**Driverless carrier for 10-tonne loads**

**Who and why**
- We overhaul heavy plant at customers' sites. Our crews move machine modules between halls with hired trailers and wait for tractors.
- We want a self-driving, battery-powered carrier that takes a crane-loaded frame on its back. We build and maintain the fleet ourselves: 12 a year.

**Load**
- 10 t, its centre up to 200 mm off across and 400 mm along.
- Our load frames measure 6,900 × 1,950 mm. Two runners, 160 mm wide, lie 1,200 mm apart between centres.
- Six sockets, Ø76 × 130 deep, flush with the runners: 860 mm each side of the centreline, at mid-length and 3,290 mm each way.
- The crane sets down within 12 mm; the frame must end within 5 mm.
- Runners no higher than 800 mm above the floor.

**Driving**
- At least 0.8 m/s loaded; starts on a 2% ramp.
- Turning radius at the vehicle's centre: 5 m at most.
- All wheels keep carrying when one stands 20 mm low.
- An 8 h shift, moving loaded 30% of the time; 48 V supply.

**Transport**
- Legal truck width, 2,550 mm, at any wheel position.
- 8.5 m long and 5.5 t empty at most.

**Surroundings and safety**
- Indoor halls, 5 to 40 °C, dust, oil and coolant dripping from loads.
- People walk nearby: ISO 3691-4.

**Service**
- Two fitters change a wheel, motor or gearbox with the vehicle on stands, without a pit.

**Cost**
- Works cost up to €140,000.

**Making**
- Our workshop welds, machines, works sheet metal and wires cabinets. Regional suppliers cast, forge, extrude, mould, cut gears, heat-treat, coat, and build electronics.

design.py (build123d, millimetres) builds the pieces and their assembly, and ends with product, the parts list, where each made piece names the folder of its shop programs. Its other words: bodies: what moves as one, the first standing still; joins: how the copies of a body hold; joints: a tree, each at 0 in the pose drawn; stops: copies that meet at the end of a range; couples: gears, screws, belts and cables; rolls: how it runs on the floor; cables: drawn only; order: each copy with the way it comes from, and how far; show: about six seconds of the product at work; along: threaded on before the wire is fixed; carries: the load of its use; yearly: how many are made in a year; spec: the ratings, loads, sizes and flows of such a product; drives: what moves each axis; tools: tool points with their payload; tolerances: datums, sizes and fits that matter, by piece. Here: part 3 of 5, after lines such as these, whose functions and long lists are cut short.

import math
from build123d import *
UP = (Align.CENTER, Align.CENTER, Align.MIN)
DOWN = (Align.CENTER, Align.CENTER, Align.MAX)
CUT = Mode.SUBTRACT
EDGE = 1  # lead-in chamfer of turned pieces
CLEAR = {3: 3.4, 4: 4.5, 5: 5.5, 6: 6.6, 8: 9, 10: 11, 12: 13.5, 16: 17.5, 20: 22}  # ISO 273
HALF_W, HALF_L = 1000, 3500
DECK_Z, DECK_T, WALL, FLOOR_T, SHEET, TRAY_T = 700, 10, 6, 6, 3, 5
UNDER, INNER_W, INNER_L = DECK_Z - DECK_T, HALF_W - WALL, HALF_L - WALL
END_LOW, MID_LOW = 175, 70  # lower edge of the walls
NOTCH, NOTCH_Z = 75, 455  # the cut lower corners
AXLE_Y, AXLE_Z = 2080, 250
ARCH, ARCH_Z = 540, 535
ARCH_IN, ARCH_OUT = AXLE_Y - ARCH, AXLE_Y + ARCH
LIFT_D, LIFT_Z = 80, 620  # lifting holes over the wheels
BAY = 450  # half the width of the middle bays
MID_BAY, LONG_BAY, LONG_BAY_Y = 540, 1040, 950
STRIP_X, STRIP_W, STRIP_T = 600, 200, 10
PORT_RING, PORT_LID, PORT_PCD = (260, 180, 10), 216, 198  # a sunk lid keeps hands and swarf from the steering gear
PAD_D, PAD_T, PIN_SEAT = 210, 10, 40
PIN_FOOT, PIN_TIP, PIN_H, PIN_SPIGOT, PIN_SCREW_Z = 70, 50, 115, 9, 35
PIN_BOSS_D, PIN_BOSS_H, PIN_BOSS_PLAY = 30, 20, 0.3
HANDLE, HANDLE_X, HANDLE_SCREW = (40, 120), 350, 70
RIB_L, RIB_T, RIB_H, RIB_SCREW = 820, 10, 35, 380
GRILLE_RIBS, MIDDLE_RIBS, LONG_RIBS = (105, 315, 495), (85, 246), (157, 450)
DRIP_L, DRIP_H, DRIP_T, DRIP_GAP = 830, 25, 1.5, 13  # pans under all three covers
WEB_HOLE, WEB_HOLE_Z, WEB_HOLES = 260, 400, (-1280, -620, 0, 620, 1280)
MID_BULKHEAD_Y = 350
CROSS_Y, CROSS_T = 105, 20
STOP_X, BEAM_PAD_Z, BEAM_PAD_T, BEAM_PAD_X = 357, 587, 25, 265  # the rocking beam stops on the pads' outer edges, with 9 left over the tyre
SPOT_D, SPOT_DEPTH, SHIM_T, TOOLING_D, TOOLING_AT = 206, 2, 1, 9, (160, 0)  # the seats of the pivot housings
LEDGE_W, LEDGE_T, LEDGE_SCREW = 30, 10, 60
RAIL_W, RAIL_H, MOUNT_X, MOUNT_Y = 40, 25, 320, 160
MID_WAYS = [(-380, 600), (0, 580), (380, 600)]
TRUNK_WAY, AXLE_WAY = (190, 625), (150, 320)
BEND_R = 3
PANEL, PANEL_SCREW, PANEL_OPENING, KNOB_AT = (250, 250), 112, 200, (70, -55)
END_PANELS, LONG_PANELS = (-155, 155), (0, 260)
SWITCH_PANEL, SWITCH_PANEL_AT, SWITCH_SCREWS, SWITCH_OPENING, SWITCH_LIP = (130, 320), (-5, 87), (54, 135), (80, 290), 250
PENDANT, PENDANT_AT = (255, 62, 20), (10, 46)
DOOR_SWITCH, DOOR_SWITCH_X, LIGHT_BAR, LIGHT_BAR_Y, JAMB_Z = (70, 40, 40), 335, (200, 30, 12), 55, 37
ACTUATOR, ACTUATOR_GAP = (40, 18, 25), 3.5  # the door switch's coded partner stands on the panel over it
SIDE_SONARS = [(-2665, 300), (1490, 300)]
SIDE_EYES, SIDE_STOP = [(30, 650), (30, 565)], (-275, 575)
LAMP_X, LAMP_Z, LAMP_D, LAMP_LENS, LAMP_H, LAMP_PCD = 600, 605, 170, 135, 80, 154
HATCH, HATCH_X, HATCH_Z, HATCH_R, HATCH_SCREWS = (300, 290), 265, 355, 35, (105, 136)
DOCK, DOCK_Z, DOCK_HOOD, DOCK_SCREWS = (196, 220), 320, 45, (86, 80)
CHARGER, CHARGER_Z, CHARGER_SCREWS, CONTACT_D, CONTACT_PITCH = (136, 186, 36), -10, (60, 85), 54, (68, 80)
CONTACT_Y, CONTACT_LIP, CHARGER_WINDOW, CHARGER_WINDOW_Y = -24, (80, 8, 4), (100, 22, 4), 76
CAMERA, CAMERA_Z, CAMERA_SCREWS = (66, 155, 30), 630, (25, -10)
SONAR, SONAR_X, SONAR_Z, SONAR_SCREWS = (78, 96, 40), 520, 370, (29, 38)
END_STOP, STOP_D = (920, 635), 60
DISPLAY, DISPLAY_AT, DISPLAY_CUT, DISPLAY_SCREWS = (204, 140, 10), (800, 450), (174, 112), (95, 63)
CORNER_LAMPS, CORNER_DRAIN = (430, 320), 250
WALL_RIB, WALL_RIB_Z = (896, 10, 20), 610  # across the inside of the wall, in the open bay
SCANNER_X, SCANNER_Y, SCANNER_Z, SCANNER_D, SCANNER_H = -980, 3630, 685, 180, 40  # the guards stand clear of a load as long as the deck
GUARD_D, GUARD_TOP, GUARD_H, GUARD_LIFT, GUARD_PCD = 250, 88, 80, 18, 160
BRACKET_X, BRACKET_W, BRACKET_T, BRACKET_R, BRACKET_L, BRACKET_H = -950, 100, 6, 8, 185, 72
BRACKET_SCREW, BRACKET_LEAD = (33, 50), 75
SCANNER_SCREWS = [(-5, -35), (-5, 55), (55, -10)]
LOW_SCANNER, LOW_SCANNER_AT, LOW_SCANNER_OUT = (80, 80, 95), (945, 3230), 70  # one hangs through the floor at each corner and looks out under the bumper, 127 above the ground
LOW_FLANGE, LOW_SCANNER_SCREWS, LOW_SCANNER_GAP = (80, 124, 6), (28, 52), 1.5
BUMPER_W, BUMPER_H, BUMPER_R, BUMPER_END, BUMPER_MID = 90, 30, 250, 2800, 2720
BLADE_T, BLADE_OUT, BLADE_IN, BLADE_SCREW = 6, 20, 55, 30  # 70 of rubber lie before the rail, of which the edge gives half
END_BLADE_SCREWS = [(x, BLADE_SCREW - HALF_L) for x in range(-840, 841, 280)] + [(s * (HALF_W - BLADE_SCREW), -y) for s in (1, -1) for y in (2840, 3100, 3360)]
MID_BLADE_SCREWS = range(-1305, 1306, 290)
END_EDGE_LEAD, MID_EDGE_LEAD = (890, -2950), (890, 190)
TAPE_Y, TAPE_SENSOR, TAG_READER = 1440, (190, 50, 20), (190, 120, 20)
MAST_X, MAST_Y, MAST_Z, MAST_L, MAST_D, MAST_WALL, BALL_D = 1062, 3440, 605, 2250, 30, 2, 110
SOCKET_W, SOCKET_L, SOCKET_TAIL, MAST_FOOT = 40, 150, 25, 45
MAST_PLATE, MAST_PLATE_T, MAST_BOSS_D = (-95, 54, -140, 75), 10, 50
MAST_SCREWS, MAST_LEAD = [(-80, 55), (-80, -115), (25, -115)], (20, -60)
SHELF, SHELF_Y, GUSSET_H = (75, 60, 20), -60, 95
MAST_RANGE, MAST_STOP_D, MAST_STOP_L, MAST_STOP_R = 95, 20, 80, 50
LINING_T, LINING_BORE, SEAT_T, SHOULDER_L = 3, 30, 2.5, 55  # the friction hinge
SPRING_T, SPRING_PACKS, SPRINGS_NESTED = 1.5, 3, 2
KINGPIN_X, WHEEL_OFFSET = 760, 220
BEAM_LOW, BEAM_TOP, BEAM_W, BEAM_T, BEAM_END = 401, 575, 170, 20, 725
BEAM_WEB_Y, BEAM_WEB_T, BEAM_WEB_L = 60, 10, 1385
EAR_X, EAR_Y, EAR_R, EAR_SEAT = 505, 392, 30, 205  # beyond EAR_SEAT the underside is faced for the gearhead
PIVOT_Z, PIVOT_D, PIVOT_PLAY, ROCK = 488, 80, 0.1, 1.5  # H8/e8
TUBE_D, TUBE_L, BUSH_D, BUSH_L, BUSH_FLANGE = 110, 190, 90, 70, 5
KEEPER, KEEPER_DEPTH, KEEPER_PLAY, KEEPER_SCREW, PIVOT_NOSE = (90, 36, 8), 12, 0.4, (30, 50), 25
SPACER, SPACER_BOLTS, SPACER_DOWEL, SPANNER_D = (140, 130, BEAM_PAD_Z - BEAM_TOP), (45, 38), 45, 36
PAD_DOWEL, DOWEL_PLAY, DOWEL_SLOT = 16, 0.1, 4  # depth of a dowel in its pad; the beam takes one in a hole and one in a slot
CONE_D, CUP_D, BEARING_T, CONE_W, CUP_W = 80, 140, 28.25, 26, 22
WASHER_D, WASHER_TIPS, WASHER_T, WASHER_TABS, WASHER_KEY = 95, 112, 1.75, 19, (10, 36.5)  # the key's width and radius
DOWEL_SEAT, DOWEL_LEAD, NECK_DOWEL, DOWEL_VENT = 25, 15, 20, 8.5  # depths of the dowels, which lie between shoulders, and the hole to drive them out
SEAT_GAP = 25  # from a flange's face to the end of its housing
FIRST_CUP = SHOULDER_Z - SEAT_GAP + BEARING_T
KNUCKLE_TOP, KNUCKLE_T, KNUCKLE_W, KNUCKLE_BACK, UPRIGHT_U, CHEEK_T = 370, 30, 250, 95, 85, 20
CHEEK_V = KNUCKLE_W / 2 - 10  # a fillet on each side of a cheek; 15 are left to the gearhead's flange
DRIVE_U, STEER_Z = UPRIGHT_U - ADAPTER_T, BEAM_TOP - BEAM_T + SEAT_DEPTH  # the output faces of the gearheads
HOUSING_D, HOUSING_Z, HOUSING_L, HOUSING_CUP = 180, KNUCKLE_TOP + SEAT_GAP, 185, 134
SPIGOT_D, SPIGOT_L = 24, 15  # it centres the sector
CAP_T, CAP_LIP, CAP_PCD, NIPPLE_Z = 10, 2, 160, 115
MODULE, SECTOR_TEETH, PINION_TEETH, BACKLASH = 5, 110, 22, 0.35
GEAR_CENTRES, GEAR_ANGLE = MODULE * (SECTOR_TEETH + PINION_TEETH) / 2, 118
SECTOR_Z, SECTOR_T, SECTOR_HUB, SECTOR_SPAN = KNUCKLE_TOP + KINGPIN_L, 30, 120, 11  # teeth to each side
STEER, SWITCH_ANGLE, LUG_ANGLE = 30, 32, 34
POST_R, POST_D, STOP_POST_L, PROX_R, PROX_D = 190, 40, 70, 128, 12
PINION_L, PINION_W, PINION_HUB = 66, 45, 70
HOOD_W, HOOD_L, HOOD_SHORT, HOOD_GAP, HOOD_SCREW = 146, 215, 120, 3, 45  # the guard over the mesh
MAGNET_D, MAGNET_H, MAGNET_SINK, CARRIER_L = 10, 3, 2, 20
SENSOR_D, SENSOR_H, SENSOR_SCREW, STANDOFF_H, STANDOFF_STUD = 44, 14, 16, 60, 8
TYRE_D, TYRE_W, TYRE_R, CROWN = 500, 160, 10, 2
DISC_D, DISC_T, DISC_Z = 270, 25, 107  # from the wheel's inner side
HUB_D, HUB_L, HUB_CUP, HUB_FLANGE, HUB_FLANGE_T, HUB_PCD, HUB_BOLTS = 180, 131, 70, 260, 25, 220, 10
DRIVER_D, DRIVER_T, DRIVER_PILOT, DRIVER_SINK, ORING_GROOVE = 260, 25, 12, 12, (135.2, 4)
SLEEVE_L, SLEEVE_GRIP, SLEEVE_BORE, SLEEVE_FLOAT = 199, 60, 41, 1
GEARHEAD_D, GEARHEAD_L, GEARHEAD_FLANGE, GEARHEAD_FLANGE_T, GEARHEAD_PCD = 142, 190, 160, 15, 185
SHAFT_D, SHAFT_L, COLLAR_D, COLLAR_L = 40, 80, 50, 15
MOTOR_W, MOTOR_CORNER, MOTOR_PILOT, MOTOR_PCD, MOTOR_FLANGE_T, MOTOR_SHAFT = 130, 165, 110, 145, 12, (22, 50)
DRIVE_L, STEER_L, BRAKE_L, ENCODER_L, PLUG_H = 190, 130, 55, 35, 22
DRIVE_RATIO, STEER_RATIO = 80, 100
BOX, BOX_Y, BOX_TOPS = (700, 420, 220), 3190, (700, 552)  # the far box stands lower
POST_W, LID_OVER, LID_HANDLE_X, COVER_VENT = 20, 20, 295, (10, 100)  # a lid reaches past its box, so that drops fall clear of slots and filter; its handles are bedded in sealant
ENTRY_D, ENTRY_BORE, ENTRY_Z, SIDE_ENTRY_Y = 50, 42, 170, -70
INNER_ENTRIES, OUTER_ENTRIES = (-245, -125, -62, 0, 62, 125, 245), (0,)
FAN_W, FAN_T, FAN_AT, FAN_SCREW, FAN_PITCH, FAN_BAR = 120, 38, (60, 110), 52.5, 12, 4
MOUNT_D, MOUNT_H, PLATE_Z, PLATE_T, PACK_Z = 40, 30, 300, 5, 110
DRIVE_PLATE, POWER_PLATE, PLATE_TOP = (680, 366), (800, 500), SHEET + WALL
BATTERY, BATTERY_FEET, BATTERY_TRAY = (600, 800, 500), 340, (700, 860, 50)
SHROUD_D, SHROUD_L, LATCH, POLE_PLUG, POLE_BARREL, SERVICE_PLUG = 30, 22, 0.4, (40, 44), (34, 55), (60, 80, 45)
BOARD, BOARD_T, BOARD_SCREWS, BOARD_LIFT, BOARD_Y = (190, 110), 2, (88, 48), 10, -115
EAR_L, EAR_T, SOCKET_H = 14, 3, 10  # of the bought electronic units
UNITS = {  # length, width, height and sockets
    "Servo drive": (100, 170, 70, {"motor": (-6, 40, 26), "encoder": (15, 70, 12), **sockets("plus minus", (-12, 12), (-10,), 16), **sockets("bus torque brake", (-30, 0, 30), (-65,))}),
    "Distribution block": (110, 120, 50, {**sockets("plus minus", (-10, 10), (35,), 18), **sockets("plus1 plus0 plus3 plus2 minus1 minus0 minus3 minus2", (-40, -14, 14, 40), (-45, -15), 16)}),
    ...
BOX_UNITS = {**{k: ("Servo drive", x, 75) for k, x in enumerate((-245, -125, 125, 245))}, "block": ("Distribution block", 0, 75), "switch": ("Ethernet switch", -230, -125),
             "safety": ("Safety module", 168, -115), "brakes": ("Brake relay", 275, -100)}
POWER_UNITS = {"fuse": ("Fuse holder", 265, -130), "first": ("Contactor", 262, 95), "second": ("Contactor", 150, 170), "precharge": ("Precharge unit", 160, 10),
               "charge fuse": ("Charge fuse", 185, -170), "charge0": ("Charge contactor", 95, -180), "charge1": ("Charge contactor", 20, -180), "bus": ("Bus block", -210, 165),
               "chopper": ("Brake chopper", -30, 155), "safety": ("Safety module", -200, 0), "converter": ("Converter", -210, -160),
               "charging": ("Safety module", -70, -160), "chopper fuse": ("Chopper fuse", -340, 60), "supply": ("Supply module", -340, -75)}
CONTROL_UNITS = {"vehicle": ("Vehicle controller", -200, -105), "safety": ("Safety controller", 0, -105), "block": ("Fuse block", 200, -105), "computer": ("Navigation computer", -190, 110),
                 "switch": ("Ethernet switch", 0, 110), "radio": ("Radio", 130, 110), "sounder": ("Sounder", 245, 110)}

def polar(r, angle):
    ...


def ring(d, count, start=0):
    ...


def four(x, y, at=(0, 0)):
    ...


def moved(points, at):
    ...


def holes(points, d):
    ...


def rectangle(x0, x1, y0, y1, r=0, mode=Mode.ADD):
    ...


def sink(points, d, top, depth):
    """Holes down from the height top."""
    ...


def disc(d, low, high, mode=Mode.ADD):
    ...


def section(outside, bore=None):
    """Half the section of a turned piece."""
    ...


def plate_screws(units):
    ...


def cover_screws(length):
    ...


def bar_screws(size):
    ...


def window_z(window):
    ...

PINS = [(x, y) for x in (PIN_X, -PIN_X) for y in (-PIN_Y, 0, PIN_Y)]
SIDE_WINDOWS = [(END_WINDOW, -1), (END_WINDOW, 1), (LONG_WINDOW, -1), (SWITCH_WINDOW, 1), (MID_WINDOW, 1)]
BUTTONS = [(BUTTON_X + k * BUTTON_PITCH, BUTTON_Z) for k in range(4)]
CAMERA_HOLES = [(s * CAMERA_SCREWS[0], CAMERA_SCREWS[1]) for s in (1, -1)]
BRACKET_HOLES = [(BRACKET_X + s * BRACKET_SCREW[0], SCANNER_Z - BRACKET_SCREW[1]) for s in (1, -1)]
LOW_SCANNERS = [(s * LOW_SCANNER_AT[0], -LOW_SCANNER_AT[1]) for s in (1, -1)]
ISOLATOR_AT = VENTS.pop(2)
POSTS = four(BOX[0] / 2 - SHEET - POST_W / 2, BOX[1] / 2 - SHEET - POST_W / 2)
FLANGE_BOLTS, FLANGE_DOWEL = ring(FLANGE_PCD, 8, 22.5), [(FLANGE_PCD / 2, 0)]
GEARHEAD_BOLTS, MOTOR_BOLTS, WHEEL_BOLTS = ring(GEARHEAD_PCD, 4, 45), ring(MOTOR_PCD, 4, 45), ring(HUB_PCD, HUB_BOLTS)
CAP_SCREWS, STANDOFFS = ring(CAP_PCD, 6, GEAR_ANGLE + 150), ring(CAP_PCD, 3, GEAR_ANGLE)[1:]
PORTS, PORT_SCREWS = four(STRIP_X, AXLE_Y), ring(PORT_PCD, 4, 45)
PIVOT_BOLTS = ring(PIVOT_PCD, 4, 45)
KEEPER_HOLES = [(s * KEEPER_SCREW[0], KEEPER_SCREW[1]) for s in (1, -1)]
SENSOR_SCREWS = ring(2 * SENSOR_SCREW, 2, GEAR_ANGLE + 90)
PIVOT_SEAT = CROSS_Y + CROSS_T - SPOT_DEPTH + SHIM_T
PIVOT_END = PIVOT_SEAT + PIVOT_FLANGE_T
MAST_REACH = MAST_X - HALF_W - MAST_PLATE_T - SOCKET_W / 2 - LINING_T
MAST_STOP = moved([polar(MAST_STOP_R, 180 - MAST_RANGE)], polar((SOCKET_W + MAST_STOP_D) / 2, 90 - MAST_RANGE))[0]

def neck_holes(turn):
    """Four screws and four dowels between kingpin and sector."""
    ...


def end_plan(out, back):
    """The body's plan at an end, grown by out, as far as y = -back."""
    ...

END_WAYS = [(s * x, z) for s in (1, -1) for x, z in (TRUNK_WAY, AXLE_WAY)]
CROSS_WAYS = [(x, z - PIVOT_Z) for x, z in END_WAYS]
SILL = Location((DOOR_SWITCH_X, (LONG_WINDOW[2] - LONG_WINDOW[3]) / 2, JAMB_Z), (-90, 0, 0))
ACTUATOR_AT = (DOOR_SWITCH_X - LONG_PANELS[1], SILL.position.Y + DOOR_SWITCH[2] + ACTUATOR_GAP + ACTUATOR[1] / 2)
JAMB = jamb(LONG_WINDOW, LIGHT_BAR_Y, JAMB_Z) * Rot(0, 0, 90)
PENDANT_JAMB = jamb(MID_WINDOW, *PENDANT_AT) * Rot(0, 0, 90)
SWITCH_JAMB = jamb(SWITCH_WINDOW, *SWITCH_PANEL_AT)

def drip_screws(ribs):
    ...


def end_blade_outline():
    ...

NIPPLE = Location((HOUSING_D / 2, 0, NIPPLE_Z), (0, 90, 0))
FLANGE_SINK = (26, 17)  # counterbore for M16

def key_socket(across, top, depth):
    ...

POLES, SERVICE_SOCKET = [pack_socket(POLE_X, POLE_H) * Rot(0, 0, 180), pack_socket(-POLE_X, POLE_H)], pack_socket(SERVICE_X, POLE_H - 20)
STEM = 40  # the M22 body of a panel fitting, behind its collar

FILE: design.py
def make_charging_socket():
    width, height, depth = CHARGER
    with BuildPart() as socket:
        with BuildSketch():
            RectangleRounded(width, height, 6)
        extrude(amount=depth - 6)
        sink(four(*CHARGER_SCREWS), CLEAR[5], depth, depth)
        sink(four(*CHARGER_SCREWS), 10, depth, depth - 24)
        with Locations(*[(0, CONTACT_Y + (s * CONTACT_PITCH[1] + CONTACT_D) / 2 + 7, depth - 6) for s in (1, -1)]):
            Box(*CONTACT_LIP, align=UP)
    return socket.part


def make_charging_window():
    with BuildPart() as window:
        with BuildSketch():
            RectangleRounded(*CHARGER_WINDOW[:2], 4)
        extrude(amount=CHARGER_WINDOW[2])
    return window.part


def make_charging_contact():
    with BuildPart() as contact:
        revolve(section([(CONTACT_D, 0), (CONTACT_D, 5), (CONTACT_D - 6, 8)]), Axis.Z)
    return contact.part


def make_display():
    with BuildPart() as display:
        with BuildSketch():
            RectangleRounded(*DISPLAY[:2], 5)
        extrude(amount=DISPLAY[2] - 4)
        Box(DISPLAY_CUT[0] - 4, DISPLAY_CUT[1] - 4, 36, align=DOWN)
        sink(four(*DISPLAY_SCREWS), CLEAR[4], DISPLAY[2], DISPLAY[2])
    return display.part


def make_display_face():
    with BuildPart() as face:
        Box(DISPLAY_CUT[0] - 8, DISPLAY_CUT[1], 4, align=UP)
        with Locations((0, 0, 2)):
            Box(116, 75, 2, align=UP, mode=CUT)
    return face.part


def make_scanner():
    with BuildPart() as scanner:
        revolve(section([(SCANNER_D - 6, 0), (SCANNER_D, 3), (SCANNER_D, SCANNER_H), (130, SCANNER_H), (130, SCANNER_H + GUARD_LIFT + 8)]), Axis.Z)
        sink(ring(GUARD_PCD, 4), 5, SCANNER_H, 14)
        sink(SCANNER_SCREWS, 6, 14, 14)
    return scanner.part


def make_scanner_window():
    with BuildPart() as window:
        revolve(section([(130, 0), (124, 14), (102, 35), (72, 54), (36, 61)]), Axis.Z)
    return window.part


def make_low_scanner():  # its flange lies on z = 0, and its lead leaves the base
    width, length, height = LOW_SCANNER
    window = LOW_SCANNER_OUT - 50
    with BuildPart() as scanner:
        with BuildSketch(Plane.XY.offset(window)):
            RectangleRounded(width, length, 8)
        extrude(amount=LOW_SCANNER_OUT - height - window)
        with BuildSketch():
            RectangleRounded(*LOW_FLANGE[:2], 6)
            holes(four(*LOW_SCANNER_SCREWS), CLEAR[5])
        extrude(amount=LOW_FLANGE[2])
        revolve(section([(58, window), (68, LOW_SCANNER_OUT - 8), (70, LOW_SCANNER_OUT - 8), (70, LOW_SCANNER_OUT)]), Axis.Z)
    return scanner.part


def make_bar_sensor(size):
    with BuildPart() as sensor:
        Box(*size, align=UP)
        chamfer(sensor.edges().group_by(Axis.Z)[-1], 2)
        sink(bar_screws(size), CLEAR[5], size[2], size[2])
        sink(bar_screws(size), 11, size[2], size[2] - 6)
    return sensor.part


def make_door_actuator():
    with BuildPart() as actuator:
        Box(*ACTUATOR, align=UP)
        chamfer(actuator.edges().group_by(Axis.Z)[-1], 2)
    return actuator.part


def make_pendant_socket():
    with BuildPart() as socket:
        add(make_bar_sensor(PENDANT))
        with Locations(*[(x, y, PENDANT[2]) for x, y in ring(40, 3, 60)]):
            Cylinder(9, 14, align=UP)
    return socket.part


def make_fan_filter():
    with BuildPart() as mat:
        disc(FAN_W + 8, 0, 8)
        with Locations((0, 0, 6)):
            with GridLocations(0, 12, 1, 7):
                Box(80, 7, 2, align=UP, mode=CUT)
    return mat.part


def make_end_safety_edge():
    with BuildPart() as edge:
        with BuildSketch(Plane.XY.offset((BLADE_T - BUMPER_H) / 2)):
            RectangleRounded(2 * (HALF_W + BUMPER_W), 2 * (HALF_L + BUMPER_W), BUMPER_R)
        extrude(amount=BUMPER_H)
        chamfer(edge.edges().filter_by(Plane.XY), 7)
        with BuildSketch():
            Polygon(*end_plan(2, 0), align=None)
            rectangle(-HALF_L, HALF_L, -BUMPER_END, 2 * HALF_L)
        extrude(amount=BUMPER_H, both=True, mode=CUT)
        extrude(end_blade_outline(), amount=BLADE_T, mode=CUT)
    return edge.part


def make_side_safety_edge():
    with BuildPart() as edge:
        with Locations(((BUMPER_W + 1) / 2, 0, BLADE_T / 2)):
            Box(BUMPER_W - 1, BUMPER_MID, BUMPER_H)
        chamfer(edge.edges().filter_by(Axis.Y).group_by(Axis.X)[-1], 7)
        Box(2 * BLADE_OUT, BUMPER_MID, BLADE_T, align=UP, mode=CUT)
    return edge.part


def make_antenna():
    with BuildPart() as antenna:
        with Locations((0, 0, BALL_D / 2 - 2)):
            Sphere(BALL_D / 2)
        disc(MAST_D + 6, 0, 10)
        disc(BALL_D, -10, 0, CUT)
        disc(MAST_D - 2 * MAST_WALL - 0.1, -40, 0)
    return antenna.part


SPRING_PACK = (SHOULDER_L - LINING_T - SOCKET_W - SEAT_T) / SPRING_PACKS
MAST_SPRING = SPRING_PACK - (SPRINGS_NESTED - 1) * SPRING_T  # each disc as pressed, from 2.05: 2750 N, and 5500 N a pair


def make_shoulder_screw():
    with BuildPart() as screw:
        revolve(section([(10, -16), (10, 0), (12, 0), (12, SHOULDER_L), (18, SHOULDER_L), (18, SHOULDER_L + 9)]), Axis.Z)
        add(key_socket(6, SHOULDER_L + 9, 5), mode=CUT)
    return screw.part


def make_disc_spring():
    with BuildPart() as spring:
        revolve(section([(25, 0), (25, SPRING_T)], [(12.2, MAST_SPRING - SPRING_T), (12.2, MAST_SPRING)]), Axis.Z)
    return spring.part


# Where each copy goes, in the order of assembly

places, bodies, joins, order = {}, {"frame": []}, [], []
joints, couples, drives, stops, tyres = [], [], [], [], []
X, Y, Z, BELOW = (1, 0, 0), (0, 1, 0), (0, 0, 1), (0, 0, -1)
ALONG, ACROSS, FLIP = Location(Plane.YZ), Location(Plane.XZ), Rot(180, 0, 0)
HALVES = [Location(), Rot(0, 0, 180)]  # the far half is the near one turned round
DOWNWARD, UPWARD = [(0, 0, -DECK_Z)], [(0, 0, DECK_Z)]


def point(frame, at=(0, 0, 0)):
    return [round(v, 3) for v in (frame * Pos(*at)).position]


def way(frame, along=Z):
    return [round(v, 5) for v in (frame * Pos(*along)).position - frame.position]


def spots(frame, points, z=0):
    return [frame * Pos(x, y, z) for x, y in points]


def place(piece, *where, body="frame"):
    """Gives the piece more copies, and returns their names."""
    copies = places.setdefault(piece, [])
    names = [f"{piece}-{len(copies) + k + 1}" for k in range(len(where))]
    copies.extend(where)
    bodies.setdefault(body, []).extend(names)
    return names


def put(stage, names, frame, along=Z, travel=100, then=()):
    """then: further moves on the way out, in the product's coordinates."""
    first = way(frame, along)
    stage.append({"put": list(names), **({"path": [[travel * v for v in first], *map(list, then)]} if then else {"from": first, "travel": travel})})

def fit(stage, piece, *where, body="frame", along=Z, travel=100, then=()):
    """Places copies, and puts them in from along, in their own coordinates."""
    names = place(piece, *where, body=body)
    put(stage, names, where[0], along, travel, then)
    return names


def screw(stage, size, frame, points, z, body="frame", travel=None, then=()):
    return fit(stage, size, *spots(frame, points, z), body=body, travel=travel or int(size.rpartition("x")[2]) + 5, then=then)


def group(stage):
    """What is built aside, as a name to put in."""
    name = f"{stage[0]['put'][0].lstrip('@')} group"
    order.append({"group": name, "steps": stage})
    return ["@" + name]


def join(how, these, those):
    joins.extend([a, b, how] for a in these for b in those)


def panel_nut(stage, frame, t, reach=None):
    """reach gives the points by which a hand brings the nut to the end of the stem."""
    nut = frame * Pos(0, 0, -t) * FLIP
    points = [Vector(point(nut, (0, 0, STEM)))]
    points += [Vector(p) for p in reach(points[0])] if reach else []
    fit(stage, "Panel nut", nut, travel=STEM, then=[[round(v, 3) for v in b - a] for a, b in zip(points, points[1:])])


def panel_fitting(stage, piece, frame, t=WALL, reach=None):
    fit(stage, piece, frame, travel=STEM + 5)
    panel_nut(stage, frame, t, reach)


def by_end_bay(p):
    x, y = math.copysign(HALF_W - 300, p.X), math.copysign(BOX_Y, p.Y)
    return [(x, p.Y, p.Z), (x, y, PIVOT_Z), (0, y, PIVOT_Z), (0, y, 2 * DECK_Z)]


def by_middle_bay(p):
    x = math.copysign(HALF_W - 300, p.X)
    return [(p.X, p.Y, LIFT_Z), (x, p.Y, LIFT_Z), (x, 0, WEB_HOLE_Z), (0, 0, WEB_HOLE_Z), (0, 0, 2 * DECK_Z)]


def grommets(stage, piece, plate, frame, points):
    join("snap", fit(stage, piece, *spots(frame, points), along=BELOW, travel=25), plate)


# The frame is welded from the middle outward, with MAG fillets, and turned over in the jig. The floors go on last: until then every seam
# under the deck is open to the torch and to the primer. All screws, but those of covers and panels, are set with threadlocker.
END_FACES = [half * ACROSS * Pos(0, 0, HALF_L) for half in HALVES]
SIDE_FACES = [half * ALONG * Pos(0, 0, HALF_W) for half in HALVES]
AXLES = [half * Pos(0, -AXLE_Y, 0) for half in HALVES]
BOXES = [half * Pos(0, -BOX_Y, top - BOX[2]) for half, top in zip(HALVES, BOX_TOPS)]
POWER, CONTROL, PACK = Pos(0, 0, PLATE_Z), Pos(0, LONG_BAY_Y, PLATE_Z), Pos(0, -LONG_BAY_Y, PACK_Z)
MOUNTED = BOXES + [frame * Pos(0, 0, PLATE_TOP - PLATE_T) for frame in (POWER, CONTROL)]  # the tops of the rubber mounts
BAY_WALLS = [ACROSS * Pos(0, 0, y - WALL / 2) for y in (ARCH_IN - WALL / 2, MID_BULKHEAD_Y, -MID_BULKHEAD_Y, WALL / 2 - ARCH_IN)]
END_BULKHEADS = [half * ACROSS * Pos(0, 0, ARCH_OUT) for half in HALVES]
CORNER_FACES = [[half * Pos(s * (HALF_W - (NOTCH + WALL) / 2), (NOTCH + WALL) / 2 - HALF_L) * Rot(0, 0, 45 * s) * ACROSS for s in (1, -1)] for half in HALVES]

webs = fit(order, "Inner web", *[half * ALONG * Pos(0, 0, BAY) for half in HALVES], along=Y, travel=700)
bay_walls = fit(order, "Bay bulkhead", *BAY_WALLS, along=Y, travel=700)
end_bulkheads = fit(order, "End bulkhead", *END_BULKHEADS, along=Y, travel=700)
cross_plates, pads, cross_faces = [], [], []
for k, axle in enumerate(AXLES):  # two cross plates and two pads make a cradle, which is welded, stress relieved and bored before it goes in
    stage = []
    cross_faces += [axle * half * Pos(0, 0, PIVOT_Z) * ACROSS * Pos(0, 0, CROSS_Y) for half in HALVES]
    plates = fit(stage, "Cross plate", *cross_faces[-2:], along=Y, travel=400)
    pads.append(fit(stage, "Beam pad", *[axle * half * Pos(STOP_X, 0, BEAM_PAD_Z) for half in HALVES]))
    join("weld", pads[-1], plates)
    put(order, group(stage), axle, travel=500)
    for n, half in enumerate(HALVES):
        side = axle * half * Pos(0, 0, BEAM_PAD_Z)
        tails = fit(order, "Pad tail", side * Pos(0, CROSS_Y + CROSS_T), side * Pos(0, -CROSS_Y - CROSS_T, BEAM_PAD_T) * FLIP, travel=150)
        join("weld", tails + [pads[-1][n]], [webs[n ^ k]])
        join("weld", tails[:1], [plates[1 - n]])
        join("weld", tails[1:], [plates[n]])
    cross_plates += plates
rails = [frame * Pos(0, s * MOUNT_Y, -MOUNT_H - RAIL_H / 2) for frame in MOUNTED for s in (1, -1)]
rails += [PACK * Pos(0, s * BATTERY_FEET, -RAIL_H / 2) for s in (1, -1)]
join("weld", bay_walls + end_bulkheads + cross_plates + fit(order, "Bay rail", *rails, travel=700), webs)
for half, web in zip(HALVES, webs):
    under = UNDER - SHEET - LEDGE_T
    join("weld", fit(order, "Long ledge", *[half * Pos(0, s * LONG_BAY_Y, under) for s in (1, -1)]) + fit(order, "Short ledge", half * Pos(0, 0, under)), [web])
stage = []
deck = fit(stage, "Deck", Pos(0, 0, UNDER))
join("weld", fit(stage, "Pin boss", *spots(Pos(0, 0, DECK_Z - PIN_BOSS_H), PINS), along=BELOW), deck)
join("weld", fit(stage, "Port ring", *spots(Pos(0, 0, UNDER - PORT_RING[2]), PORTS), along=BELOW), deck)
put(order, group(stage), Location())
join("weld", deck, webs + cross_plates + bay_walls + end_bulkheads)
side_walls, recesses, arch_plates = [], [], []
for k, (half, face) in enumerate(zip(HALVES, SIDE_FACES)):
    inner = fit(order, "Inner arch plate", *[half * ACROSS * Pos(0, 0, y) for y in (ARCH_IN - WALL, -ARCH_IN)], along=X, travel=600)
    outer = fit(order, "Outer arch plate", *[half * ACROSS * Pos(0, 0, y) for y in (ARCH_OUT, -ARCH_OUT - WALL)], along=X, travel=600)
    girder = fit(order, "Girder", half * Pos(INNER_W, 0, ARCH_Z) * Rot(0, 0, 90), along=(0, -1, 0), travel=200)
    stage = []
    wall = fit(stage, ("Right wall", "Left wall")[k], face * Pos(0, 0, -WALL))
    trays = [face * Pos(side * window[0], window_z(window), -window[4] - TRAY_T) for window, side in SIDE_WINDOWS]
    for piece, tray in zip(("End recess", "Corner recess", "Service recess", "Switch recess", "Middle recess"), trays):
        join("weld", fit(stage, piece, tray, along=BELOW), wall)
    put(order, group(stage), face, travel=200)
    join("weld", inner + outer, [webs[k]] + girder + wall + deck)
    join("weld", girder, wall + deck)
    join("weld", wall, deck)
    side_walls += wall
    arch_plates += inner
    recesses.append(trays)
end_walls, end_floors = [], []
for k, half in enumerate(HALVES):
    wall, plates = fit(order, "End wall", END_FACES[k] * Pos(0, 0, -WALL)), []
    join("weld", wall, webs + side_walls + deck)
    join("weld", fit(order, "Wall rib", END_FACES[k] * Pos(0, WALL_RIB_Z, -WALL), along=BELOW, travel=60, then=UPWARD), wall)
    for s, corner in zip((1, -1), CORNER_FACES[k]):
        cap = fit(order, "Corner cap", half * Pos(s * INNER_W, -INNER_L, NOTCH_Z) * Rot(0, 0, 45 * s - 45), along=BELOW, travel=300)
        plates += fit(order, "Corner plate", corner)
        join("weld", cap, wall + plates[-1:])
    end_floors += fit(order, "End floor", half * Pos(0, 0, END_LOW - FLOOR_T), along=BELOW)
    join("weld", end_floors[-1:], webs + side_walls + wall + plates + [end_bulkheads[k]])
    end_walls += wall
floor = fit(order, "Middle floor", Pos(0, 0, MID_LOW - FLOOR_T), along=BELOW)
join("weld", floor, webs + side_walls + bay_walls + arch_plates)
strips = fit(order, "Middle strip", *[Pos(s * STRIP_X, 0, DECK_Z) for s in (1, -1)])
strips += fit(order, "End strip", *[half * Pos(s * STRIP_X, -AXLE_Y, DECK_Z) for half in HALVES for s in (1, -1)])
join("weld", deck, strips + fit(order, "Pin pad", *spots(Pos(0, 0, DECK_Z), PINS)))


def bearing(stage, frame, housing, outside, inside):
    """The cup is pressed in; the cone slides on its shaft."""
    cup, cone = place("Bearing cup", frame, body=outside), place("Bearing cone", frame, body=inside)
    put(stage, cup + cone, frame)
    join("press", cup, housing)


def inner_bearing(stage, frame, housing, outside, inside):
    """The bearing and the seal at the flange's end of a housing."""
    bearing(stage, frame * Pos(0, 0, FIRST_CUP) * FLIP, housing, outside, inside)
    join("press", fit(stage, "Flange seal", frame * Pos(0, 0, EDGE), body=outside, along=BELOW, travel=20), housing)


def outer_bearing(stage, frame, housing, outside, inside):
    """The nut sets the play, and a tab of the washer is driven into it from the open end of the housing."""
    bearing(stage, frame, housing, outside, inside)
    fit(stage, "Tab washer", frame * Pos(0, 0, BEARING_T), body=inside, travel=70)
    fit(stage, "Bearing nut", frame * Pos(0, 0, BEARING_T + WASHER_T), body=inside, travel=70)


def gearhead(kind, frame, turn, fixed, output, rotor):
    names = place(f"{kind} gearhead case", frame, body=fixed) + place(f"{kind} gearhead output", frame * turn, body=output)
    return names + place(f"{kind} gearhead input", frame, body=rotor)


def bolt_gearhead(stage, names, frame, fixed, size):
    put(stage, names, frame, BELOW, 200, DOWNWARD)
    screw(stage, size, frame * FLIP, GEARHEAD_BOLTS, GEARHEAD_FLANGE_T, fixed, 300, DOWNWARD)


def motor(stage, kind, frame, length, fixed, rotor):
    frame = frame * Pos(0, 0, -GEARHEAD_L)
    names = place(f"{kind} motor stator", frame, body=fixed) + place(f"{kind} motor rotor", frame, body=rotor)
    names += place(f"{kind} motor brake", frame * Pos(0, 0, -length), body=fixed)
    names += place(f"{kind} motor encoder", frame * Pos(0, 0, -length - BRAKE_L), body=fixed)
    put(stage, names, frame, BELOW, 60, DOWNWARD)  # its keyed shaft enters the gearhead's sun
    screw(stage, "Screw M8x25", frame * FLIP, MOTOR_BOLTS, MOTOR_FLANGE_T, fixed, 350, DOWNWARD)
    return names[:2]


def hinge(name, on, frame, **more):
    joints.append({"name": name, "type": "hinge", "on": on, "moves": name, "at": point(frame), "axis": way(frame), **more})


def knuckle(body, corner, axis):
    """The welded knuckle with its spindle, and its kingpin's name."""
    stage, top, upright = [], corner * Pos(0, 0, KNUCKLE_TOP), axis * Pos(0, 0, UPRIGHT_U + KNUCKLE_T) * Rot(0, 0, 180)
    plates = fit(stage, "Knuckle top", top * FLIP, body=body) + fit(stage, "Knuckle upright", upright * FLIP, body=body, along=BELOW)
    join("weld", plates[:1], plates[1:])
    for v, side in ((CHEEK_V, BELOW), (CHEEK_T - CHEEK_V, Z)):
        join("weld", fit(stage, "Knuckle cheek", corner * Pos(0, v, AXLE_Z) * ACROSS, body=body, along=side), plates)
    stubs = []
    for piece, frame, plate in (("Kingpin", top, plates[0]), ("Spindle", upright, plates[1])):
        join("press", fit(stage, "Dowel 12x40", frame * Pos(*FLANGE_DOWEL[0], -DOWEL_SEAT), body=body, travel=30), [plate])
        stubs.append(fit(stage, piece, frame, body=body, travel=30))
        screw(stage, "Screw M16x35", frame * FLIP, FLANGE_BOLTS, KNUCKLE_T - FLANGE_SINK[1], body)
    return group(stage), stubs[0]


def steering(stage, name, corner, beam, kingpin):
    """Cap, sector, encoder and the steering unit of one corner."""
    body, pinion, rotor = f"{name} steer", f"{name} pinion", f"{name} steering rotor"
    cap, gear = corner * Pos(0, 0, HOUSING_Z + HOUSING_L), corner * Pos(0, 0, SECTOR_Z) * Rot(0, 0, GEAR_ANGLE)
    fit(stage, "Grease nipple", corner * Pos(0, 0, HOUSING_Z) * NIPPLE, body=beam, travel=20, then=UPWARD)
    cover = fit(stage, "Kingpin cap", cap, body=beam, travel=30)
    join("press", fit(stage, "Neck seal", cap, body=beam, travel=30), cover)
    screw(stage, "Screw M6x25", cap, CAP_SCREWS, CAP_T, beam)
    fit(stage, "Limit switch", corner * Pos(*polar(PROX_R, GEAR_ANGLE), SECTOR_Z - 2), body=beam, along=BELOW, travel=50)
    screws, dowels = neck_holes(0)
    sector = fit(stage, "Steering sector", gear, body=body, travel=50)
    screw(stage, "Screw M12x40", gear, screws, SECTOR_T - 13, body)
    join("press", fit(stage, "Dowel 12x40", *spots(gear, dowels, -NECK_DOWEL), body=body, travel=60), kingpin + sector)
    carrier = fit(stage, "Magnet carrier", gear * Pos(0, 0, SPIGOT_L), body=body, travel=30)
    join("glue", carrier, sector + fit(stage, "Encoder magnet", gear * Pos(0, 0, SPIGOT_L + CARRIER_L - MAGNET_SINK), body=body, travel=10))
    fit(stage, "Encoder standoff", *spots(cap, STANDOFFS, CAP_T), body=beam)
    plate = cap * Pos(0, 0, CAP_T + STANDOFF_H)
    aside = []
    fit(aside, "Encoder plate", plate, body=beam)
    fit(aside, "Kingpin encoder", plate, body=beam, along=BELOW, travel=20)
    screw(aside, "Screw M4x8", plate, SENSOR_SCREWS, SHEET, beam)
    put(stage, group(aside), plate)
    screw(stage, "Button screw M6x12", plate, STANDOFFS, SHEET, beam)
    unit, turn = corner * Pos(*polar(GEAR_CENTRES, GEAR_ANGLE), STEER_Z) * Rot(0, 0, 90), Rot(0, 0, GEAR_ANGLE + 90 + 180 / PINION_TEETH)
    aside, (case, output, sun) = [], gearhead("Steering", unit, turn, beam, pinion, rotor)
    put(aside, (case, output, sun), unit)
    teeth = fit(aside, "Steering pinion", unit * turn * Pos(0, 0, COLLAR_L), body=pinion)
    fit(aside, "Pinion washer", unit * Pos(0, 0, COLLAR_L + PINION_L), body=pinion)
    screw(aside, "Screw M12x30", unit, [(0, 0)], COLLAR_L + PINION_L + WALL, pinion)
    bolt_gearhead(stage, group(aside), unit, beam, "Screw M10x30")
    hood = corner * Pos(polar(GEAR_CENTRES, GEAR_ANGLE)[0], EAR_Y + SHEET, BEAM_TOP - BEAM_T) * ACROSS
    fit(stage, "Gear guard", hood, body=beam, along=Y, travel=20, then=[way(hood, (0, 0, -HOOD_L - 20))])
    screw(stage, "Button screw M6x12", hood * FLIP, [(s * HOOD_SCREW, -BEAM_T / 2) for s in (1, -1)], 0, beam)
    by = motor(stage, "Steering", unit, STEER_L, beam, rotor)
    hinge(body, beam, corner * Pos(0, 0, HOUSING_Z + HOUSING_L / 2), range=[-STEER, STEER])  # the controller's; the switch trips at 32 degrees, the post stops it at 34
    hinge(pinion, beam, unit)
    hinge(rotor, beam, unit * Pos(0, 0, -GEARHEAD_L))
    couples.append({"follows": pinion, "drive": body, "ratio": -SECTOR_TEETH / PINION_TEETH, "between": teeth + sector})
    couples.append({"follows": rotor, "drive": pinion, "ratio": STEER_RATIO, "between": [sun, output], "unit": True})
    drives.append({"joint": body, "by": by, "rated": 1900, "peak": 3200, "speed": 36, "brake": True})  # 4.8 N m x 500 x 0.8; the peak is 12.5 kN on the gearhead's shaft


def wheel_end(name, axis):
    """Drive unit, hub and wheel of one corner, fitted with the axle in the frame."""
    fixed, body, rotor = f"{name} steer", f"{name} wheel", f"{name} drive rotor"
    unit, seat = axis * Pos(0, 0, DRIVE_U), axis * Pos(0, 0, UPRIGHT_U + KNUCKLE_T + SEAT_GAP)
    wheel = axis * Pos(0, 0, WHEEL_OFFSET - TYRE_W / 2)
    flange = wheel * Pos(0, 0, DISC_Z + DISC_T)
    by = motor(order, "Drive", unit, DRIVE_L, fixed, rotor)
    stage = []
    hub = fit(stage, "Wheel hub", seat, body=body)
    inner_bearing(stage, seat, hub, body, fixed)
    put(order, group(stage), axis, travel=200)
    outer_bearing(order, seat * Pos(0, 0, HUB_CUP) * Rot(0, 0, 180), hub, body, fixed)
    stage = []
    core, tyre = fit(stage, "Wheel core", wheel, body=body), place("Tyre", wheel, body=body)
    stage.append({"put": tyre, "in_place": "poured"})  # it is moulded and cured onto the core
    join("overmould", tyre, core)
    put(order, group(stage), axis, travel=250)
    fit(order, "Drive sleeve", unit * Pos(0, 0, COLLAR_L + SLEEVE_FLOAT), body=body, travel=250)  # packed with grease
    stage = []
    fit(stage, "Drive flange", flange, body=body)
    fit(stage, "Hub O-ring", flange * Pos(0, 0, -DRIVER_PILOT / 2), body=body, along=BELOW, travel=200)
    put(order, group(stage), axis, travel=250)
    screw(order, "Screw M16x60", flange, WHEEL_BOLTS, DRIVER_T - DRIVER_SINK, body)
    hinge(body, fixed, axis * Pos(0, 0, WHEEL_OFFSET))
    hinge(rotor, fixed, unit * Pos(0, 0, -GEARHEAD_L))
    couples.append({"follows": rotor, "drive": body, "ratio": DRIVE_RATIO, "between": name_of[name][:0:-1], "unit": True})
    drives.append({"joint": body, "by": by, "rated": 680, "peak": 1440, "speed": 225, "brake": True})  # 9.5 N m x 80 x 0.9; the peak is the gearhead's
    tyres.append([body, tyre[0]])


# The axles: the near one rocks, the far one is bolted
CORNER_NAMES = (("near right", "near left"), ("far left", "far right"))
name_of = {}  # each corner's drive gearhead
for axle, beam, names, pad in zip(AXLES, ("rock", "frame"), CORNER_NAMES, pads):
    stage, pivot, ends = [], axle * Pos(0, 0, PIVOT_Z) * ACROSS, []
    corners = [axle * half * Pos(KINGPIN_X, 0, 0) for half in HALVES]
    bottom = fit(stage, "Beam bottom", axle * Pos(0, 0, BEAM_LOW), body=beam)
    sides = fit(stage, "Beam web", pivot * Pos(0, 0, BEAM_WEB_Y), pivot * Pos(0, 0, -BEAM_WEB_Y - BEAM_WEB_T), body=beam, along=Y)
    if beam == "rock":
        tube = fit(stage, "Pivot tube", pivot, body=beam, travel=250)
        join("weld", tube, sides)
        hinge(beam, "frame", pivot, range=[-ROCK, ROCK])  # it follows dips in the floor
    top = fit(stage, "Beam top", axle * Pos(0, 0, BEAM_TOP - BEAM_T), body=beam)
    housings = [fit(stage, "Kingpin housing", corner * Pos(0, 0, HOUSING_Z), body=beam, along=X) for corner in corners]
    join("weld", bottom + top, sides + housings[0] + housings[1])
    join("weld", fit(stage, "Stop post", *[corner * Pos(*polar(POST_R, GEAR_ANGLE), BEAM_TOP - BEAM_T) for corner in corners], body=beam), top)
    for name, corner, housing in zip(names, corners, housings):
        body, seat, axis = f"{name} steer", corner * Pos(0, 0, HOUSING_Z), corner * Pos(0, 0, AXLE_Z) * ALONG
        unit, kingpin = knuckle(body, corner, axis)
        inner_bearing(stage, seat, housing, beam, body)
        put(stage, unit, corner, BELOW, 260)
        outer_bearing(stage, seat * Pos(0, 0, HOUSING_CUP), housing, beam, body)
        steering(stage, name, corner, beam, kingpin)
        fit(stage, "Gearhead adapter", axis * Pos(0, 0, UPRIGHT_U) * FLIP, body=body, travel=30, then=DOWNWARD)
        name_of[name] = gearhead("Drive", axis * Pos(0, 0, DRIVE_U), Location(), body, f"{name} wheel", f"{name} drive rotor")
        bolt_gearhead(stage, name_of[name], axis * Pos(0, 0, DRIVE_U), body, "Screw M10x50")
        ends.append((name, axis))
    seats = [axle * half * Pos(STOP_X, 0, BEAM_TOP) for half in HALVES]
    if beam == "rock":
        faces = [pivot, pivot * Rot(0, 180, 0)]
        for face in faces:
            join("press", fit(stage, "Pivot bush", face * Pos(0, 0, TUBE_L / 2), body=beam), tube)
        stops += [{"joint": beam, "at": at, "between": [stop, top[0]]} for at, stop in zip((ROCK, -ROCK), pad)]
        put(order, group(stage), axle, BELOW, 700)
        for face in faces:
            aside = []
            fit(aside, "Pivot housing", face * Pos(0, 0, PIVOT_SEAT))
            fit(aside, "Pivot shim", face * Pos(0, 0, PIVOT_SEAT - SHIM_T), along=BELOW, travel=30)
            put(order, group(aside), face, travel=40, then=DOWNWARD)
            screw(order, "Screw M12x40", face, PIVOT_BOLTS, PIVOT_END, then=DOWNWARD)
        fit(order, "Pivot pin", pivot, travel=2 * PIVOT_END + 20, then=DOWNWARD)
        fit(order, "Keeper plate", pivot * Pos(0, 0, PIVOT_END), along=Y, travel=20, then=[(0, -60, 0), *DOWNWARD])
        screw(order, "Screw M8x20", pivot, KEEPER_HOLES, PIVOT_END + KEEPER[2], travel=60, then=DOWNWARD)
        for face, z in zip(faces, (PIVOT_END + PIVOT_NOSE, PIVOT_END)):
            fit(order, "Grease nipple", face * Pos(0, 0, z), travel=30, then=DOWNWARD)
    else:
        for seat, plate in zip(seats, pad):
            join("press", fit(order, "Dowel 16x40", seat * Pos(SPACER_DOWEL, 0, SPACER[2] + PAD_DOWEL) * FLIP), [plate])
        fit(stage, "Beam spacer", *seats)
        put(order, group(stage), axle, BELOW, 700)
        for seat in seats:
            screw(order, "Screw M20x60", seat * FLIP, four(*SPACER_BOLTS), BEAM_T)
    for end in ends:
        wheel_end(*end)


def bar_sensor(piece, frame, then=()):
    size = {"Door switch": DOOR_SWITCH, "Light bar": LIGHT_BAR, "Tape sensor": TAPE_SENSOR, "Tag reader": TAG_READER, "Pendant socket": PENDANT}[piece]
    fit(order, piece, frame, travel=30, then=then)
    screw(order, "Screw M5x12", frame, bar_screws(size), 6, travel=size[2] + 25, then=then)


def sonar(frame):
    fit(order, "Ultrasonic sensor", frame)
    screw(order, "Screw M5x30", frame, four(*SONAR_SCREWS), 24)


def service_panel(piece, frame, switched=False):
    stage = []
    panel = fit(stage, piece, frame)
    panel_fitting(stage, "Panel knob", frame * Pos(*KNOB_AT, SHEET), SHEET)
    if switched:
        join("glue", fit(stage, "Door actuator", frame * Pos(*ACTUATOR_AT, SHEET)), panel)
    put(order, group(stage), frame)
    screw(order, "Button screw M5x8", frame, four(PANEL_SCREW, PANEL_SCREW), SHEET)


# Fittings of the ends and the sides
BUTTON_NAMES = ("Mode button", "Start button", "Halt button", "Reset button")
SCANNERS = [half * Pos(SCANNER_X, -SCANNER_Y, SCANNER_Z) for half in HALVES]
for frame, plate in zip(BAY_WALLS, bay_walls):
    grommets(order, "Bulkhead grommet", [plate], frame, MID_WAYS)
for k, (frame, plate) in enumerate(zip(cross_faces, cross_plates)):
    outside = frame * Pos(0, 0, CROSS_T) * Rot(0, 180, 0)
    grommets(order, "Cross grommet", [plate], outside, CROSS_WAYS[::2])
    for side in (outside, frame)[:2 - k % 2]:  # only one steering motor's cables pass the inner plate
        grommets(order, "Cross entry", [plate], side, CROSS_WAYS[1:2])
for half, face, wall, corners, scanner, bulkhead, plate, base in zip(HALVES, END_FACES, end_walls, CORNER_FACES, SCANNERS, END_BULKHEADS, end_bulkheads, end_floors):
    grommets(order, "Bulkhead grommet", [plate], bulkhead, END_WAYS[::2])
    for side in (Location(), Pos(0, 0, WALL) * Rot(0, 180, 0)):
        grommets(order, "Cable entry", [plate], bulkhead * side, [AXLE_WAY])
    grommets(order, "Floor grommet", [base], half * Pos(0, 0, END_LOW - FLOOR_T), [END_EDGE_LEAD])
    for low in spots(half, LOW_SCANNERS, END_LOW - FLOOR_T):
        fit(order, "Low scanner", low * FLIP)
        screw(order, "Screw M5x12", low * FLIP, four(*LOW_SCANNER_SCREWS), LOW_FLANGE[2])
    grommets(order, "Floor grommet", floor, half * Pos(0, 0, MID_LOW - FLOOR_T), [MID_EDGE_LEAD])
    for s, corner in zip((1, -1), corners):
        lamp, hatch = face * Pos(s * LAMP_X, LAMP_Z), face * Pos(s * HATCH_X, HATCH_Z)
        put(order, place("Head lamp", lamp) + place("Head lamp lens", lamp), face)
        screw(order, "Screw M5x16", lamp, ring(LAMP_PCD, 4), 8)
        sonar(face * Pos(s * SONAR_X, SONAR_Z))
        for z in CORNER_LAMPS:
            panel_fitting(order, "Corner lamp", corner * Pos(0, z, WALL), reach=by_end_bay)
        fit(order, "End hatch", hatch)
        screw(order, "Button screw M6x10", hatch, four(*HATCH_SCREWS), SHEET)
    for piece, at in zip((*BUTTON_NAMES, "Stop button"), (*BUTTONS, END_STOP)):
        panel_fitting(order, piece, face * Pos(*at), reach=by_end_bay)
    display, camera, dock = face * Pos(*DISPLAY_AT), face * Pos(0, CAMERA_Z), face * Pos(0, DOCK_Z)
    put(order, place("Display", display) + place("Display face", display * Pos(0, 0, DISPLAY[2] - 4)), face)
    screw(order, "Screw M4x12", display, four(*DISPLAY_SCREWS), DISPLAY[2] - 4)
    lenses = place("Camera lens", camera * Pos(0, 36, CAMERA[2] - 10)) + place("Camera lamp", camera * Pos(0, -50, CAMERA[2] - 10))
    put(order, place("Docking camera", camera) + lenses, face)
    screw(order, "Screw M4x25", camera, CAMERA_HOLES, CAMERA[2] - 10)
    fit(order, "Dock plate", dock)
    screw(order, "Button screw M6x12", dock, four(*DOCK_SCREWS), TRAY_T)
    charger = dock * Pos(0, CHARGER_Z, TRAY_T)
    contacts = spots(charger, four(CONTACT_PITCH[0] / 2, CONTACT_PITCH[1] / 2, (0, CONTACT_Y)), CHARGER[2] - 6)
    window = place("Charging window", charger * Pos(0, CHARGER_WINDOW_Y, CHARGER[2] - 6))
    put(order, place("Charging socket", charger) + place("Charging contact", *contacts) + window, face)
    screw(order, "Screw M5x30", charger, four(*CHARGER_SCREWS), 24)
    fit(order, "Scanner bracket", half * Pos(BRACKET_X, -HALF_L - BRACKET_L, SCANNER_Z) * Rot(0, 180, 0), along=(0, -1, 0))
    screw(order, "Screw M6x12", face, BRACKET_HOLES, BRACKET_T)
    grommets(order, "Bracket grommet", [wall], face * Pos(BRACKET_X, SCANNER_Z - BRACKET_SCREW[1], BRACKET_T) * FLIP, [(0, 0)])
    guard = scanner * Pos(0, 0, SCANNER_H + GUARD_LIFT)
    put(order, place("Scanner", scanner) + place("Scanner window", guard * Pos(0, 0, 8)), scanner)
    screw(order, "Screw M6x16", scanner * FLIP, [(x, -y) for x, y in SCANNER_SCREWS], BRACKET_T)
    fit(order, "Scanner guard", guard)
    screw(order, "Screw M5x35", guard, ring(GUARD_PCD, 4), 6)
    blade = half * Pos(0, 0, END_LOW - FLOOR_T - BLADE_T)
    rail = fit(order, "End bumper rail", blade, along=BELOW)
    screw(order, "Screw M6x12", blade * FLIP, [(x, -y) for x, y in END_BLADE_SCREWS], 0)
    join("glue", fit(order, "End safety edge", blade, along=(0, -1, 0), travel=900), rail)
for half, face, trays, switch in zip(HALVES, SIDE_FACES, recesses, ("Isolator", "Key switch")):
    for at in SIDE_SONARS:
        sonar(face * Pos(*at))
    panel_fitting(order, "Stop button", face * Pos(*SIDE_STOP), reach=by_middle_bay)
    for at in SIDE_EYES:
        eye = face * Pos(*at)
        put(order, place("Photo sensor", eye) + place("Photo sensor lens", eye), face)
        panel_nut(order, eye, WALL, by_middle_bay)
    outward = [[300 * v for v in way(face)]]
    bar_sensor("Door switch", trays[2] * SILL, outward)
    bar_sensor("Light bar", trays[2] * JAMB, outward)
    for tray, (grey, orange) in zip(trays, (END_PANELS, END_PANELS, LONG_PANELS)):
        service_panel("Grey panel", tray * Pos(grey, 0, TRAY_T) * Rot(0, 0, 180))
        service_panel("Orange panel", tray * Pos(orange, 0, TRAY_T), switched=tray is trays[2])
    bar_sensor("Pendant socket", trays[4] * PENDANT_JAMB, outward)
    stage, panel = [], trays[3] * SWITCH_JAMB
    fit(stage, "Switch panel", panel)
    if switch == "Isolator":  # its body goes onto the handle's stem from behind
        fit(stage, "Isolator handle", panel * Pos(*ISOLATOR_AT, SHEET), travel=STEM + 5)
        fit(stage, switch, panel * Pos(*ISOLATOR_AT), along=BELOW, travel=STEM)
    else:
        panel_fitting(stage, switch, panel * Pos(*ISOLATOR_AT, SHEET), SHEET)
    put(order, group(stage), panel, then=outward)
    screw(order, "Button screw M5x8", panel, four(*SWITCH_SCREWS), SHEET, travel=300, then=outward)
    blade = half * Pos(HALF_W, 0, MID_LOW - FLOOR_T - BLADE_T)
    rail = fit(order, "Side bumper rail", blade, along=BELOW)
    screw(order, "Screw M6x12", blade * FLIP, [(-BLADE_SCREW, y) for y in MID_BLADE_SCREWS], 0)
    join("glue", fit(order, "Side safety edge", blade, along=X), rail)
for piece, y in (("Tape sensor", -TAPE_Y), ("Tag reader", 0), ("Tape sensor", TAPE_Y)):
    bar_sensor(piece, Pos(0, y, MID_LOW - FLOOR_T) * FLIP)


def equip(piece, frame, t, size, units, board_y=None):
    """Screws the electronics onto a plate, and lowers it onto its rubber mounts."""
    stage = []
    fit(stage, piece, frame * Pos(0, 0, PLATE_TOP - t))
    for unit, x, y in units.values():
        fit(stage, unit, frame * Pos(x, y, PLATE_TOP), travel=250)
    screw(stage, "Screw M5x8", frame, plate_screws(units), PLATE_TOP + EAR_T)
    if board_y is not None:
        posts = four(*BOARD_SCREWS, (0, board_y))
        fit(stage, "Board spacer", *spots(frame, posts, PLATE_TOP), travel=250)
        fit(stage, "IO board", frame * Pos(0, board_y, PLATE_TOP + BOARD_LIFT), travel=250)
        screw(stage, "Screw M4x16", frame, posts, PLATE_TOP + BOARD_LIFT + BOARD_T)
    put(order, group(stage), frame, travel=500)
    screw(order, size, frame, four(MOUNT_X, MOUNT_Y), PLATE_TOP)


def cover(piece, frame, handle_x, screws, ribs=(), drip=None):
    stage = []
    sheet = fit(stage, piece, frame)
    if ribs:
        join("weld", fit(stage, "Cover rib", *spots(frame * FLIP, [(0, s * y) for y in ribs for s in (1, -1)])), sheet)  # in stitches
    if drip:
        fit(stage, drip, frame * Pos(0, 0, -RIB_H - DRIP_T), along=BELOW)
        screw(stage, "Button screw M5x8", frame * FLIP, drip_screws(ribs), RIB_H + DRIP_T)
    if handle_x:
        fit(stage, "Cover handle", *spots(frame, [(handle_x, 0), (-handle_x, 0)], SHEET), travel=30)
        screw(stage, "Button screw M3x6", frame, four(handle_x, HANDLE_SCREW), SHEET + 2)
    put(order, group(stage), frame, travel=200)
    screw(order, "Button screw M6x12", frame, screws, SHEET)


# Boxes, battery, covers and pins
fit(order, "Rubber mount", *[at for frame in MOUNTED for at in spots(frame, four(MOUNT_X, MOUNT_Y), -MOUNT_H)], travel=500)

for frame in BOXES:
    stage = []
    box = fit(stage, "Drive box", frame)
    join("weld", fit(stage, "Box post", *spots(frame, POSTS, SHEET + BEND_R), travel=250), box)
    grommets(stage, "Box grommet", box, frame * ACROSS * Pos(0, 0, -BOX[1] / 2), [(x, ENTRY_Z) for x in INNER_ENTRIES])
    grommets(stage, "Box grommet", box, frame * ACROSS * Pos(0, 0, BOX[1] / 2 - SHEET), [(x, ENTRY_Z) for x in OUTER_ENTRIES])
    for x in (-BOX[0] / 2, BOX[0] / 2 - SHEET):
        grommets(stage, "Box grommet", box, frame * ALONG * Pos(0, 0, x), [(SIDE_ENTRY_Y, ENTRY_Z)])
    fan = frame * ALONG * Pos(*FAN_AT, SHEET - BOX[0] / 2)
    fit(stage, "Fan", fan, travel=30, then=UPWARD)
    screw(stage, "Screw M4x12", fan * FLIP, four(FAN_SCREW, FAN_SCREW), SHEET)
    fit(stage, "Lock nut", *spots(fan, four(FAN_SCREW, FAN_SCREW), 4), travel=FAN_T + 20, then=UPWARD)
    join("magnet", fit(stage, "Fan filter", fan * Pos(0, 0, -SHEET) * FLIP), box)
    put(order, group(stage), frame, travel=500)
    equip("Drive plate", frame, WALL, "Screw M8x16", BOX_UNITS, BOARD_Y)
    cover("Box lid", frame * Pos(0, 0, BOX[2]), LID_HANDLE_X, POSTS)
equip("Power plate", POWER, PLATE_T, "Screw M8x12", POWER_UNITS, 0)
equip("Control plate", CONTROL, PLATE_T, "Screw M8x12", CONTROL_UNITS)
fit(order, "Battery tray", PACK, travel=700)
CELLS = PACK * Pos(0, 0, SHEET)
battery = fit(order, "Battery", CELLS, travel=700)
screw(order, "Screw M8x20", PACK, four(MOUNT_X, BATTERY_FEET), SHEET + 8)
for piece, at in zip(("Plus plug", "Minus plug", "Service plug"), (*POLES, SERVICE_SOCKET)):  # the poles are dead until the service plug is in
    join("snap", fit(order, piece, CELLS * at, travel=SHROUD_L + 5, then=UPWARD), battery)
cover("Grille", Pos(0, -LONG_BAY_Y, UNDER - SHEET), None, cover_screws(LONG_BAY), GRILLE_RIBS, "Grille drip pan")
cover("Middle cover", Pos(0, 0, UNDER - SHEET), HANDLE_X, cover_screws(MID_BAY), MIDDLE_RIBS, "Middle drip pan")
cover("Long cover", Pos(0, LONG_BAY_Y, UNDER - SHEET), HANDLE_X, cover_screws(LONG_BAY), LONG_RIBS, "Long drip pan")
fit(order, "Port lid", *spots(Pos(0, 0, UNDER), PORTS))
screw(order, "Button screw M6x12", Pos(0, 0, UNDER), [p for at in PORTS for p in moved(PORT_SCREWS, at)], SHEET)
fit(order, "Locating pin", *spots(Pos(0, 0, DECK_Z + PAD_T), PINS))
screw(order, "Screw M12x60", Pos(0, 0, DECK_Z + PAD_T), PINS, PIN_SCREW_Z)

# The mast
MAST = SIDE_FACES[0] * Pos(MAST_Y, MAST_Z)
MAST_AXIS = MAST * Pos(0, 0, MAST_X - HALF_W)
stage, shelf_at = [], Pos(HALF_W + MAST_PLATE_T, MAST_Y + SHELF_Y, MAST_Z - SOCKET_W / 2 - SHELF[2])
plate = fit(stage, "Mast plate", MAST)
boss = fit(stage, "Mast boss", MAST * Pos(0, 0, MAST_PLATE_T))
shelf = fit(stage, "Mast shelf", shelf_at, along=X)
gusset = fit(stage, "Mast gusset", shelf_at * ACROSS * Pos(0, 0, -WALL / 2), along=X)
join("weld", plate, boss + shelf + gusset)
join("weld", shelf, gusset)
mast_stop = fit(stage, "Mast stop", MAST * Pos(*MAST_STOP))
join("weld", mast_stop, plate)
lining = fit(stage, "Friction washer", MAST * Pos(0, 0, MAST_PLATE_T + MAST_REACH))
join("glue", lining, boss)
put(order, group(stage), MAST)
screw(order, "Screw M6x16", MAST, MAST_SCREWS, MAST_PLATE_T)
grommets(order, "Mast grommet", side_walls[:1], MAST * Pos(*MAST_LEAD, MAST_PLATE_T) * FLIP, [(0, 0)])
stage, pole = [], MAST_AXIS * Pos(-MAST_FOOT, 0, 0) * Rot(0, -90, 0)
socket = fit(stage, "Mast socket", MAST_AXIS, body="mast")
tube = fit(stage, "Mast tube", pole, body="mast")
join("glue", socket, tube)  # epoxy, which leaves the tube its temper
join("glue", fit(stage, "Antenna", pole * Pos(0, 0, MAST_L), body="mast"), tube)
put(order, group(stage), MAST)
fit(order, "Spring seat", MAST_AXIS * Pos(0, 0, SOCKET_W / 2))
for k in range(SPRING_PACKS):  # nested pairs in series
    for n in range(SPRINGS_NESTED):
        spring = MAST_AXIS * Pos(0, 0, SOCKET_W / 2 + SEAT_T + k * SPRING_PACK + n * SPRING_T + k % 2 * MAST_SPRING)
        put(order, place("Disc spring", spring * FLIP if k % 2 else spring), MAST_AXIS)
fit(order, "Shoulder screw", MAST_AXIS * Pos(0, 0, -SOCKET_W / 2 - LINING_T))
hinge("mast", "frame", MAST_AXIS * FLIP, range=[0, MAST_RANGE], holds_by=lining + socket)
stops += [{"joint": "mast", "at": 0, "between": socket + shelf}, {"joint": "mast", "at": MAST_RANGE, "between": socket + mast_stop}]


# The harness. The ties that hold each bundle at its grommets, and the plugs on the cables, are left out

cables = []
PLUS, MINUS, MOTOR, FEEDBACK, SIGNAL, SAFETY, NETWORK = (f"{colour} rubber" for colour in ("red", "black", "orange", "green", "grey", "yellow", "blue"))
BEND = 4  # radius, in diameters
LOOP_R, LOOP_LEAD, LOOP_Y = 130, 35, 185  # the loop of a wheel motor's leads: its radius, its first corner from the gland, and its second from the axle
LOOM_Z = 150  # cables cross a mounting plate at this height
MAIN_D, TRUNK_D, CHARGE_D, BRANCH_D = 23, 16, 13, 9  # single cores of 150, 70, 50 and 16 mm2
DUCT_Z = 240  # the charging leads pass under a drive box at this height


def run(frame, *points, body="frame"):
    return [(body, Vector(point(frame, p))) for p in points]


def cable(d, finish, way_points, loop=0):
    """Lays a cable from corner to corner, and rounds each corner; so many as loop says belong to a loop that flexes."""
    corners = [c for k, c in enumerate(way_points) if k == 0 or (c[1] - way_points[k - 1][1]).length > 1]
    legs = [b[1] - a[1] for a, b in zip(corners, corners[1:])]
    half = [0, *(math.tan(math.radians(a.get_angle(b)) / 2) for a, b in zip(legs, legs[1:])), 0]
    through = [(*corners[0], legs[0])]
    for k, (body, at) in enumerate(corners[1:-1], 1):
        if half[k] > 0.01:
            r = min(LOOP_R if k <= loop else BEND * d, (legs[k - 1].length - 1) / (half[k - 1] + half[k]), (legs[k].length - 1) / (half[k] + half[k + 1]))
            come, go = legs[k - 1].normalized(), legs[k].normalized()
            middle = at + (go - come).normalized() * r * (math.hypot(1, half[k]) - 1)
            through += [(body, at - come * r * half[k], come), (body, middle, come + go), (body, at + go * r * half[k], go)]
        else:
            through.append((body, at, legs[k]))
    through.append((*corners[-1], legs[-1]))
    cables.append({"d": d, "finish": finish, "through": [[body, [round(v, 1) for v in at], [round(v, 3) for v in to.normalized()]] for body, at, to in through]})


def lane(k, spacing=4.2):
    """The place of a cable in a round bundle."""
    return polar(spacing * math.sqrt(k + 0.5), 137.5 * k)


def socket(units, unit, port):
    name, x, y = units[unit]
    u, v, _ = UNITS[name][3][str(port)]
    return x + u, y + v, PLATE_TOP + UNITS[name][2] + SOCKET_H


boxed, power, control = (lambda unit, port, units=units: socket(units, unit, port) for units in (BOX_UNITS, POWER_UNITS, CONTROL_UNITS))
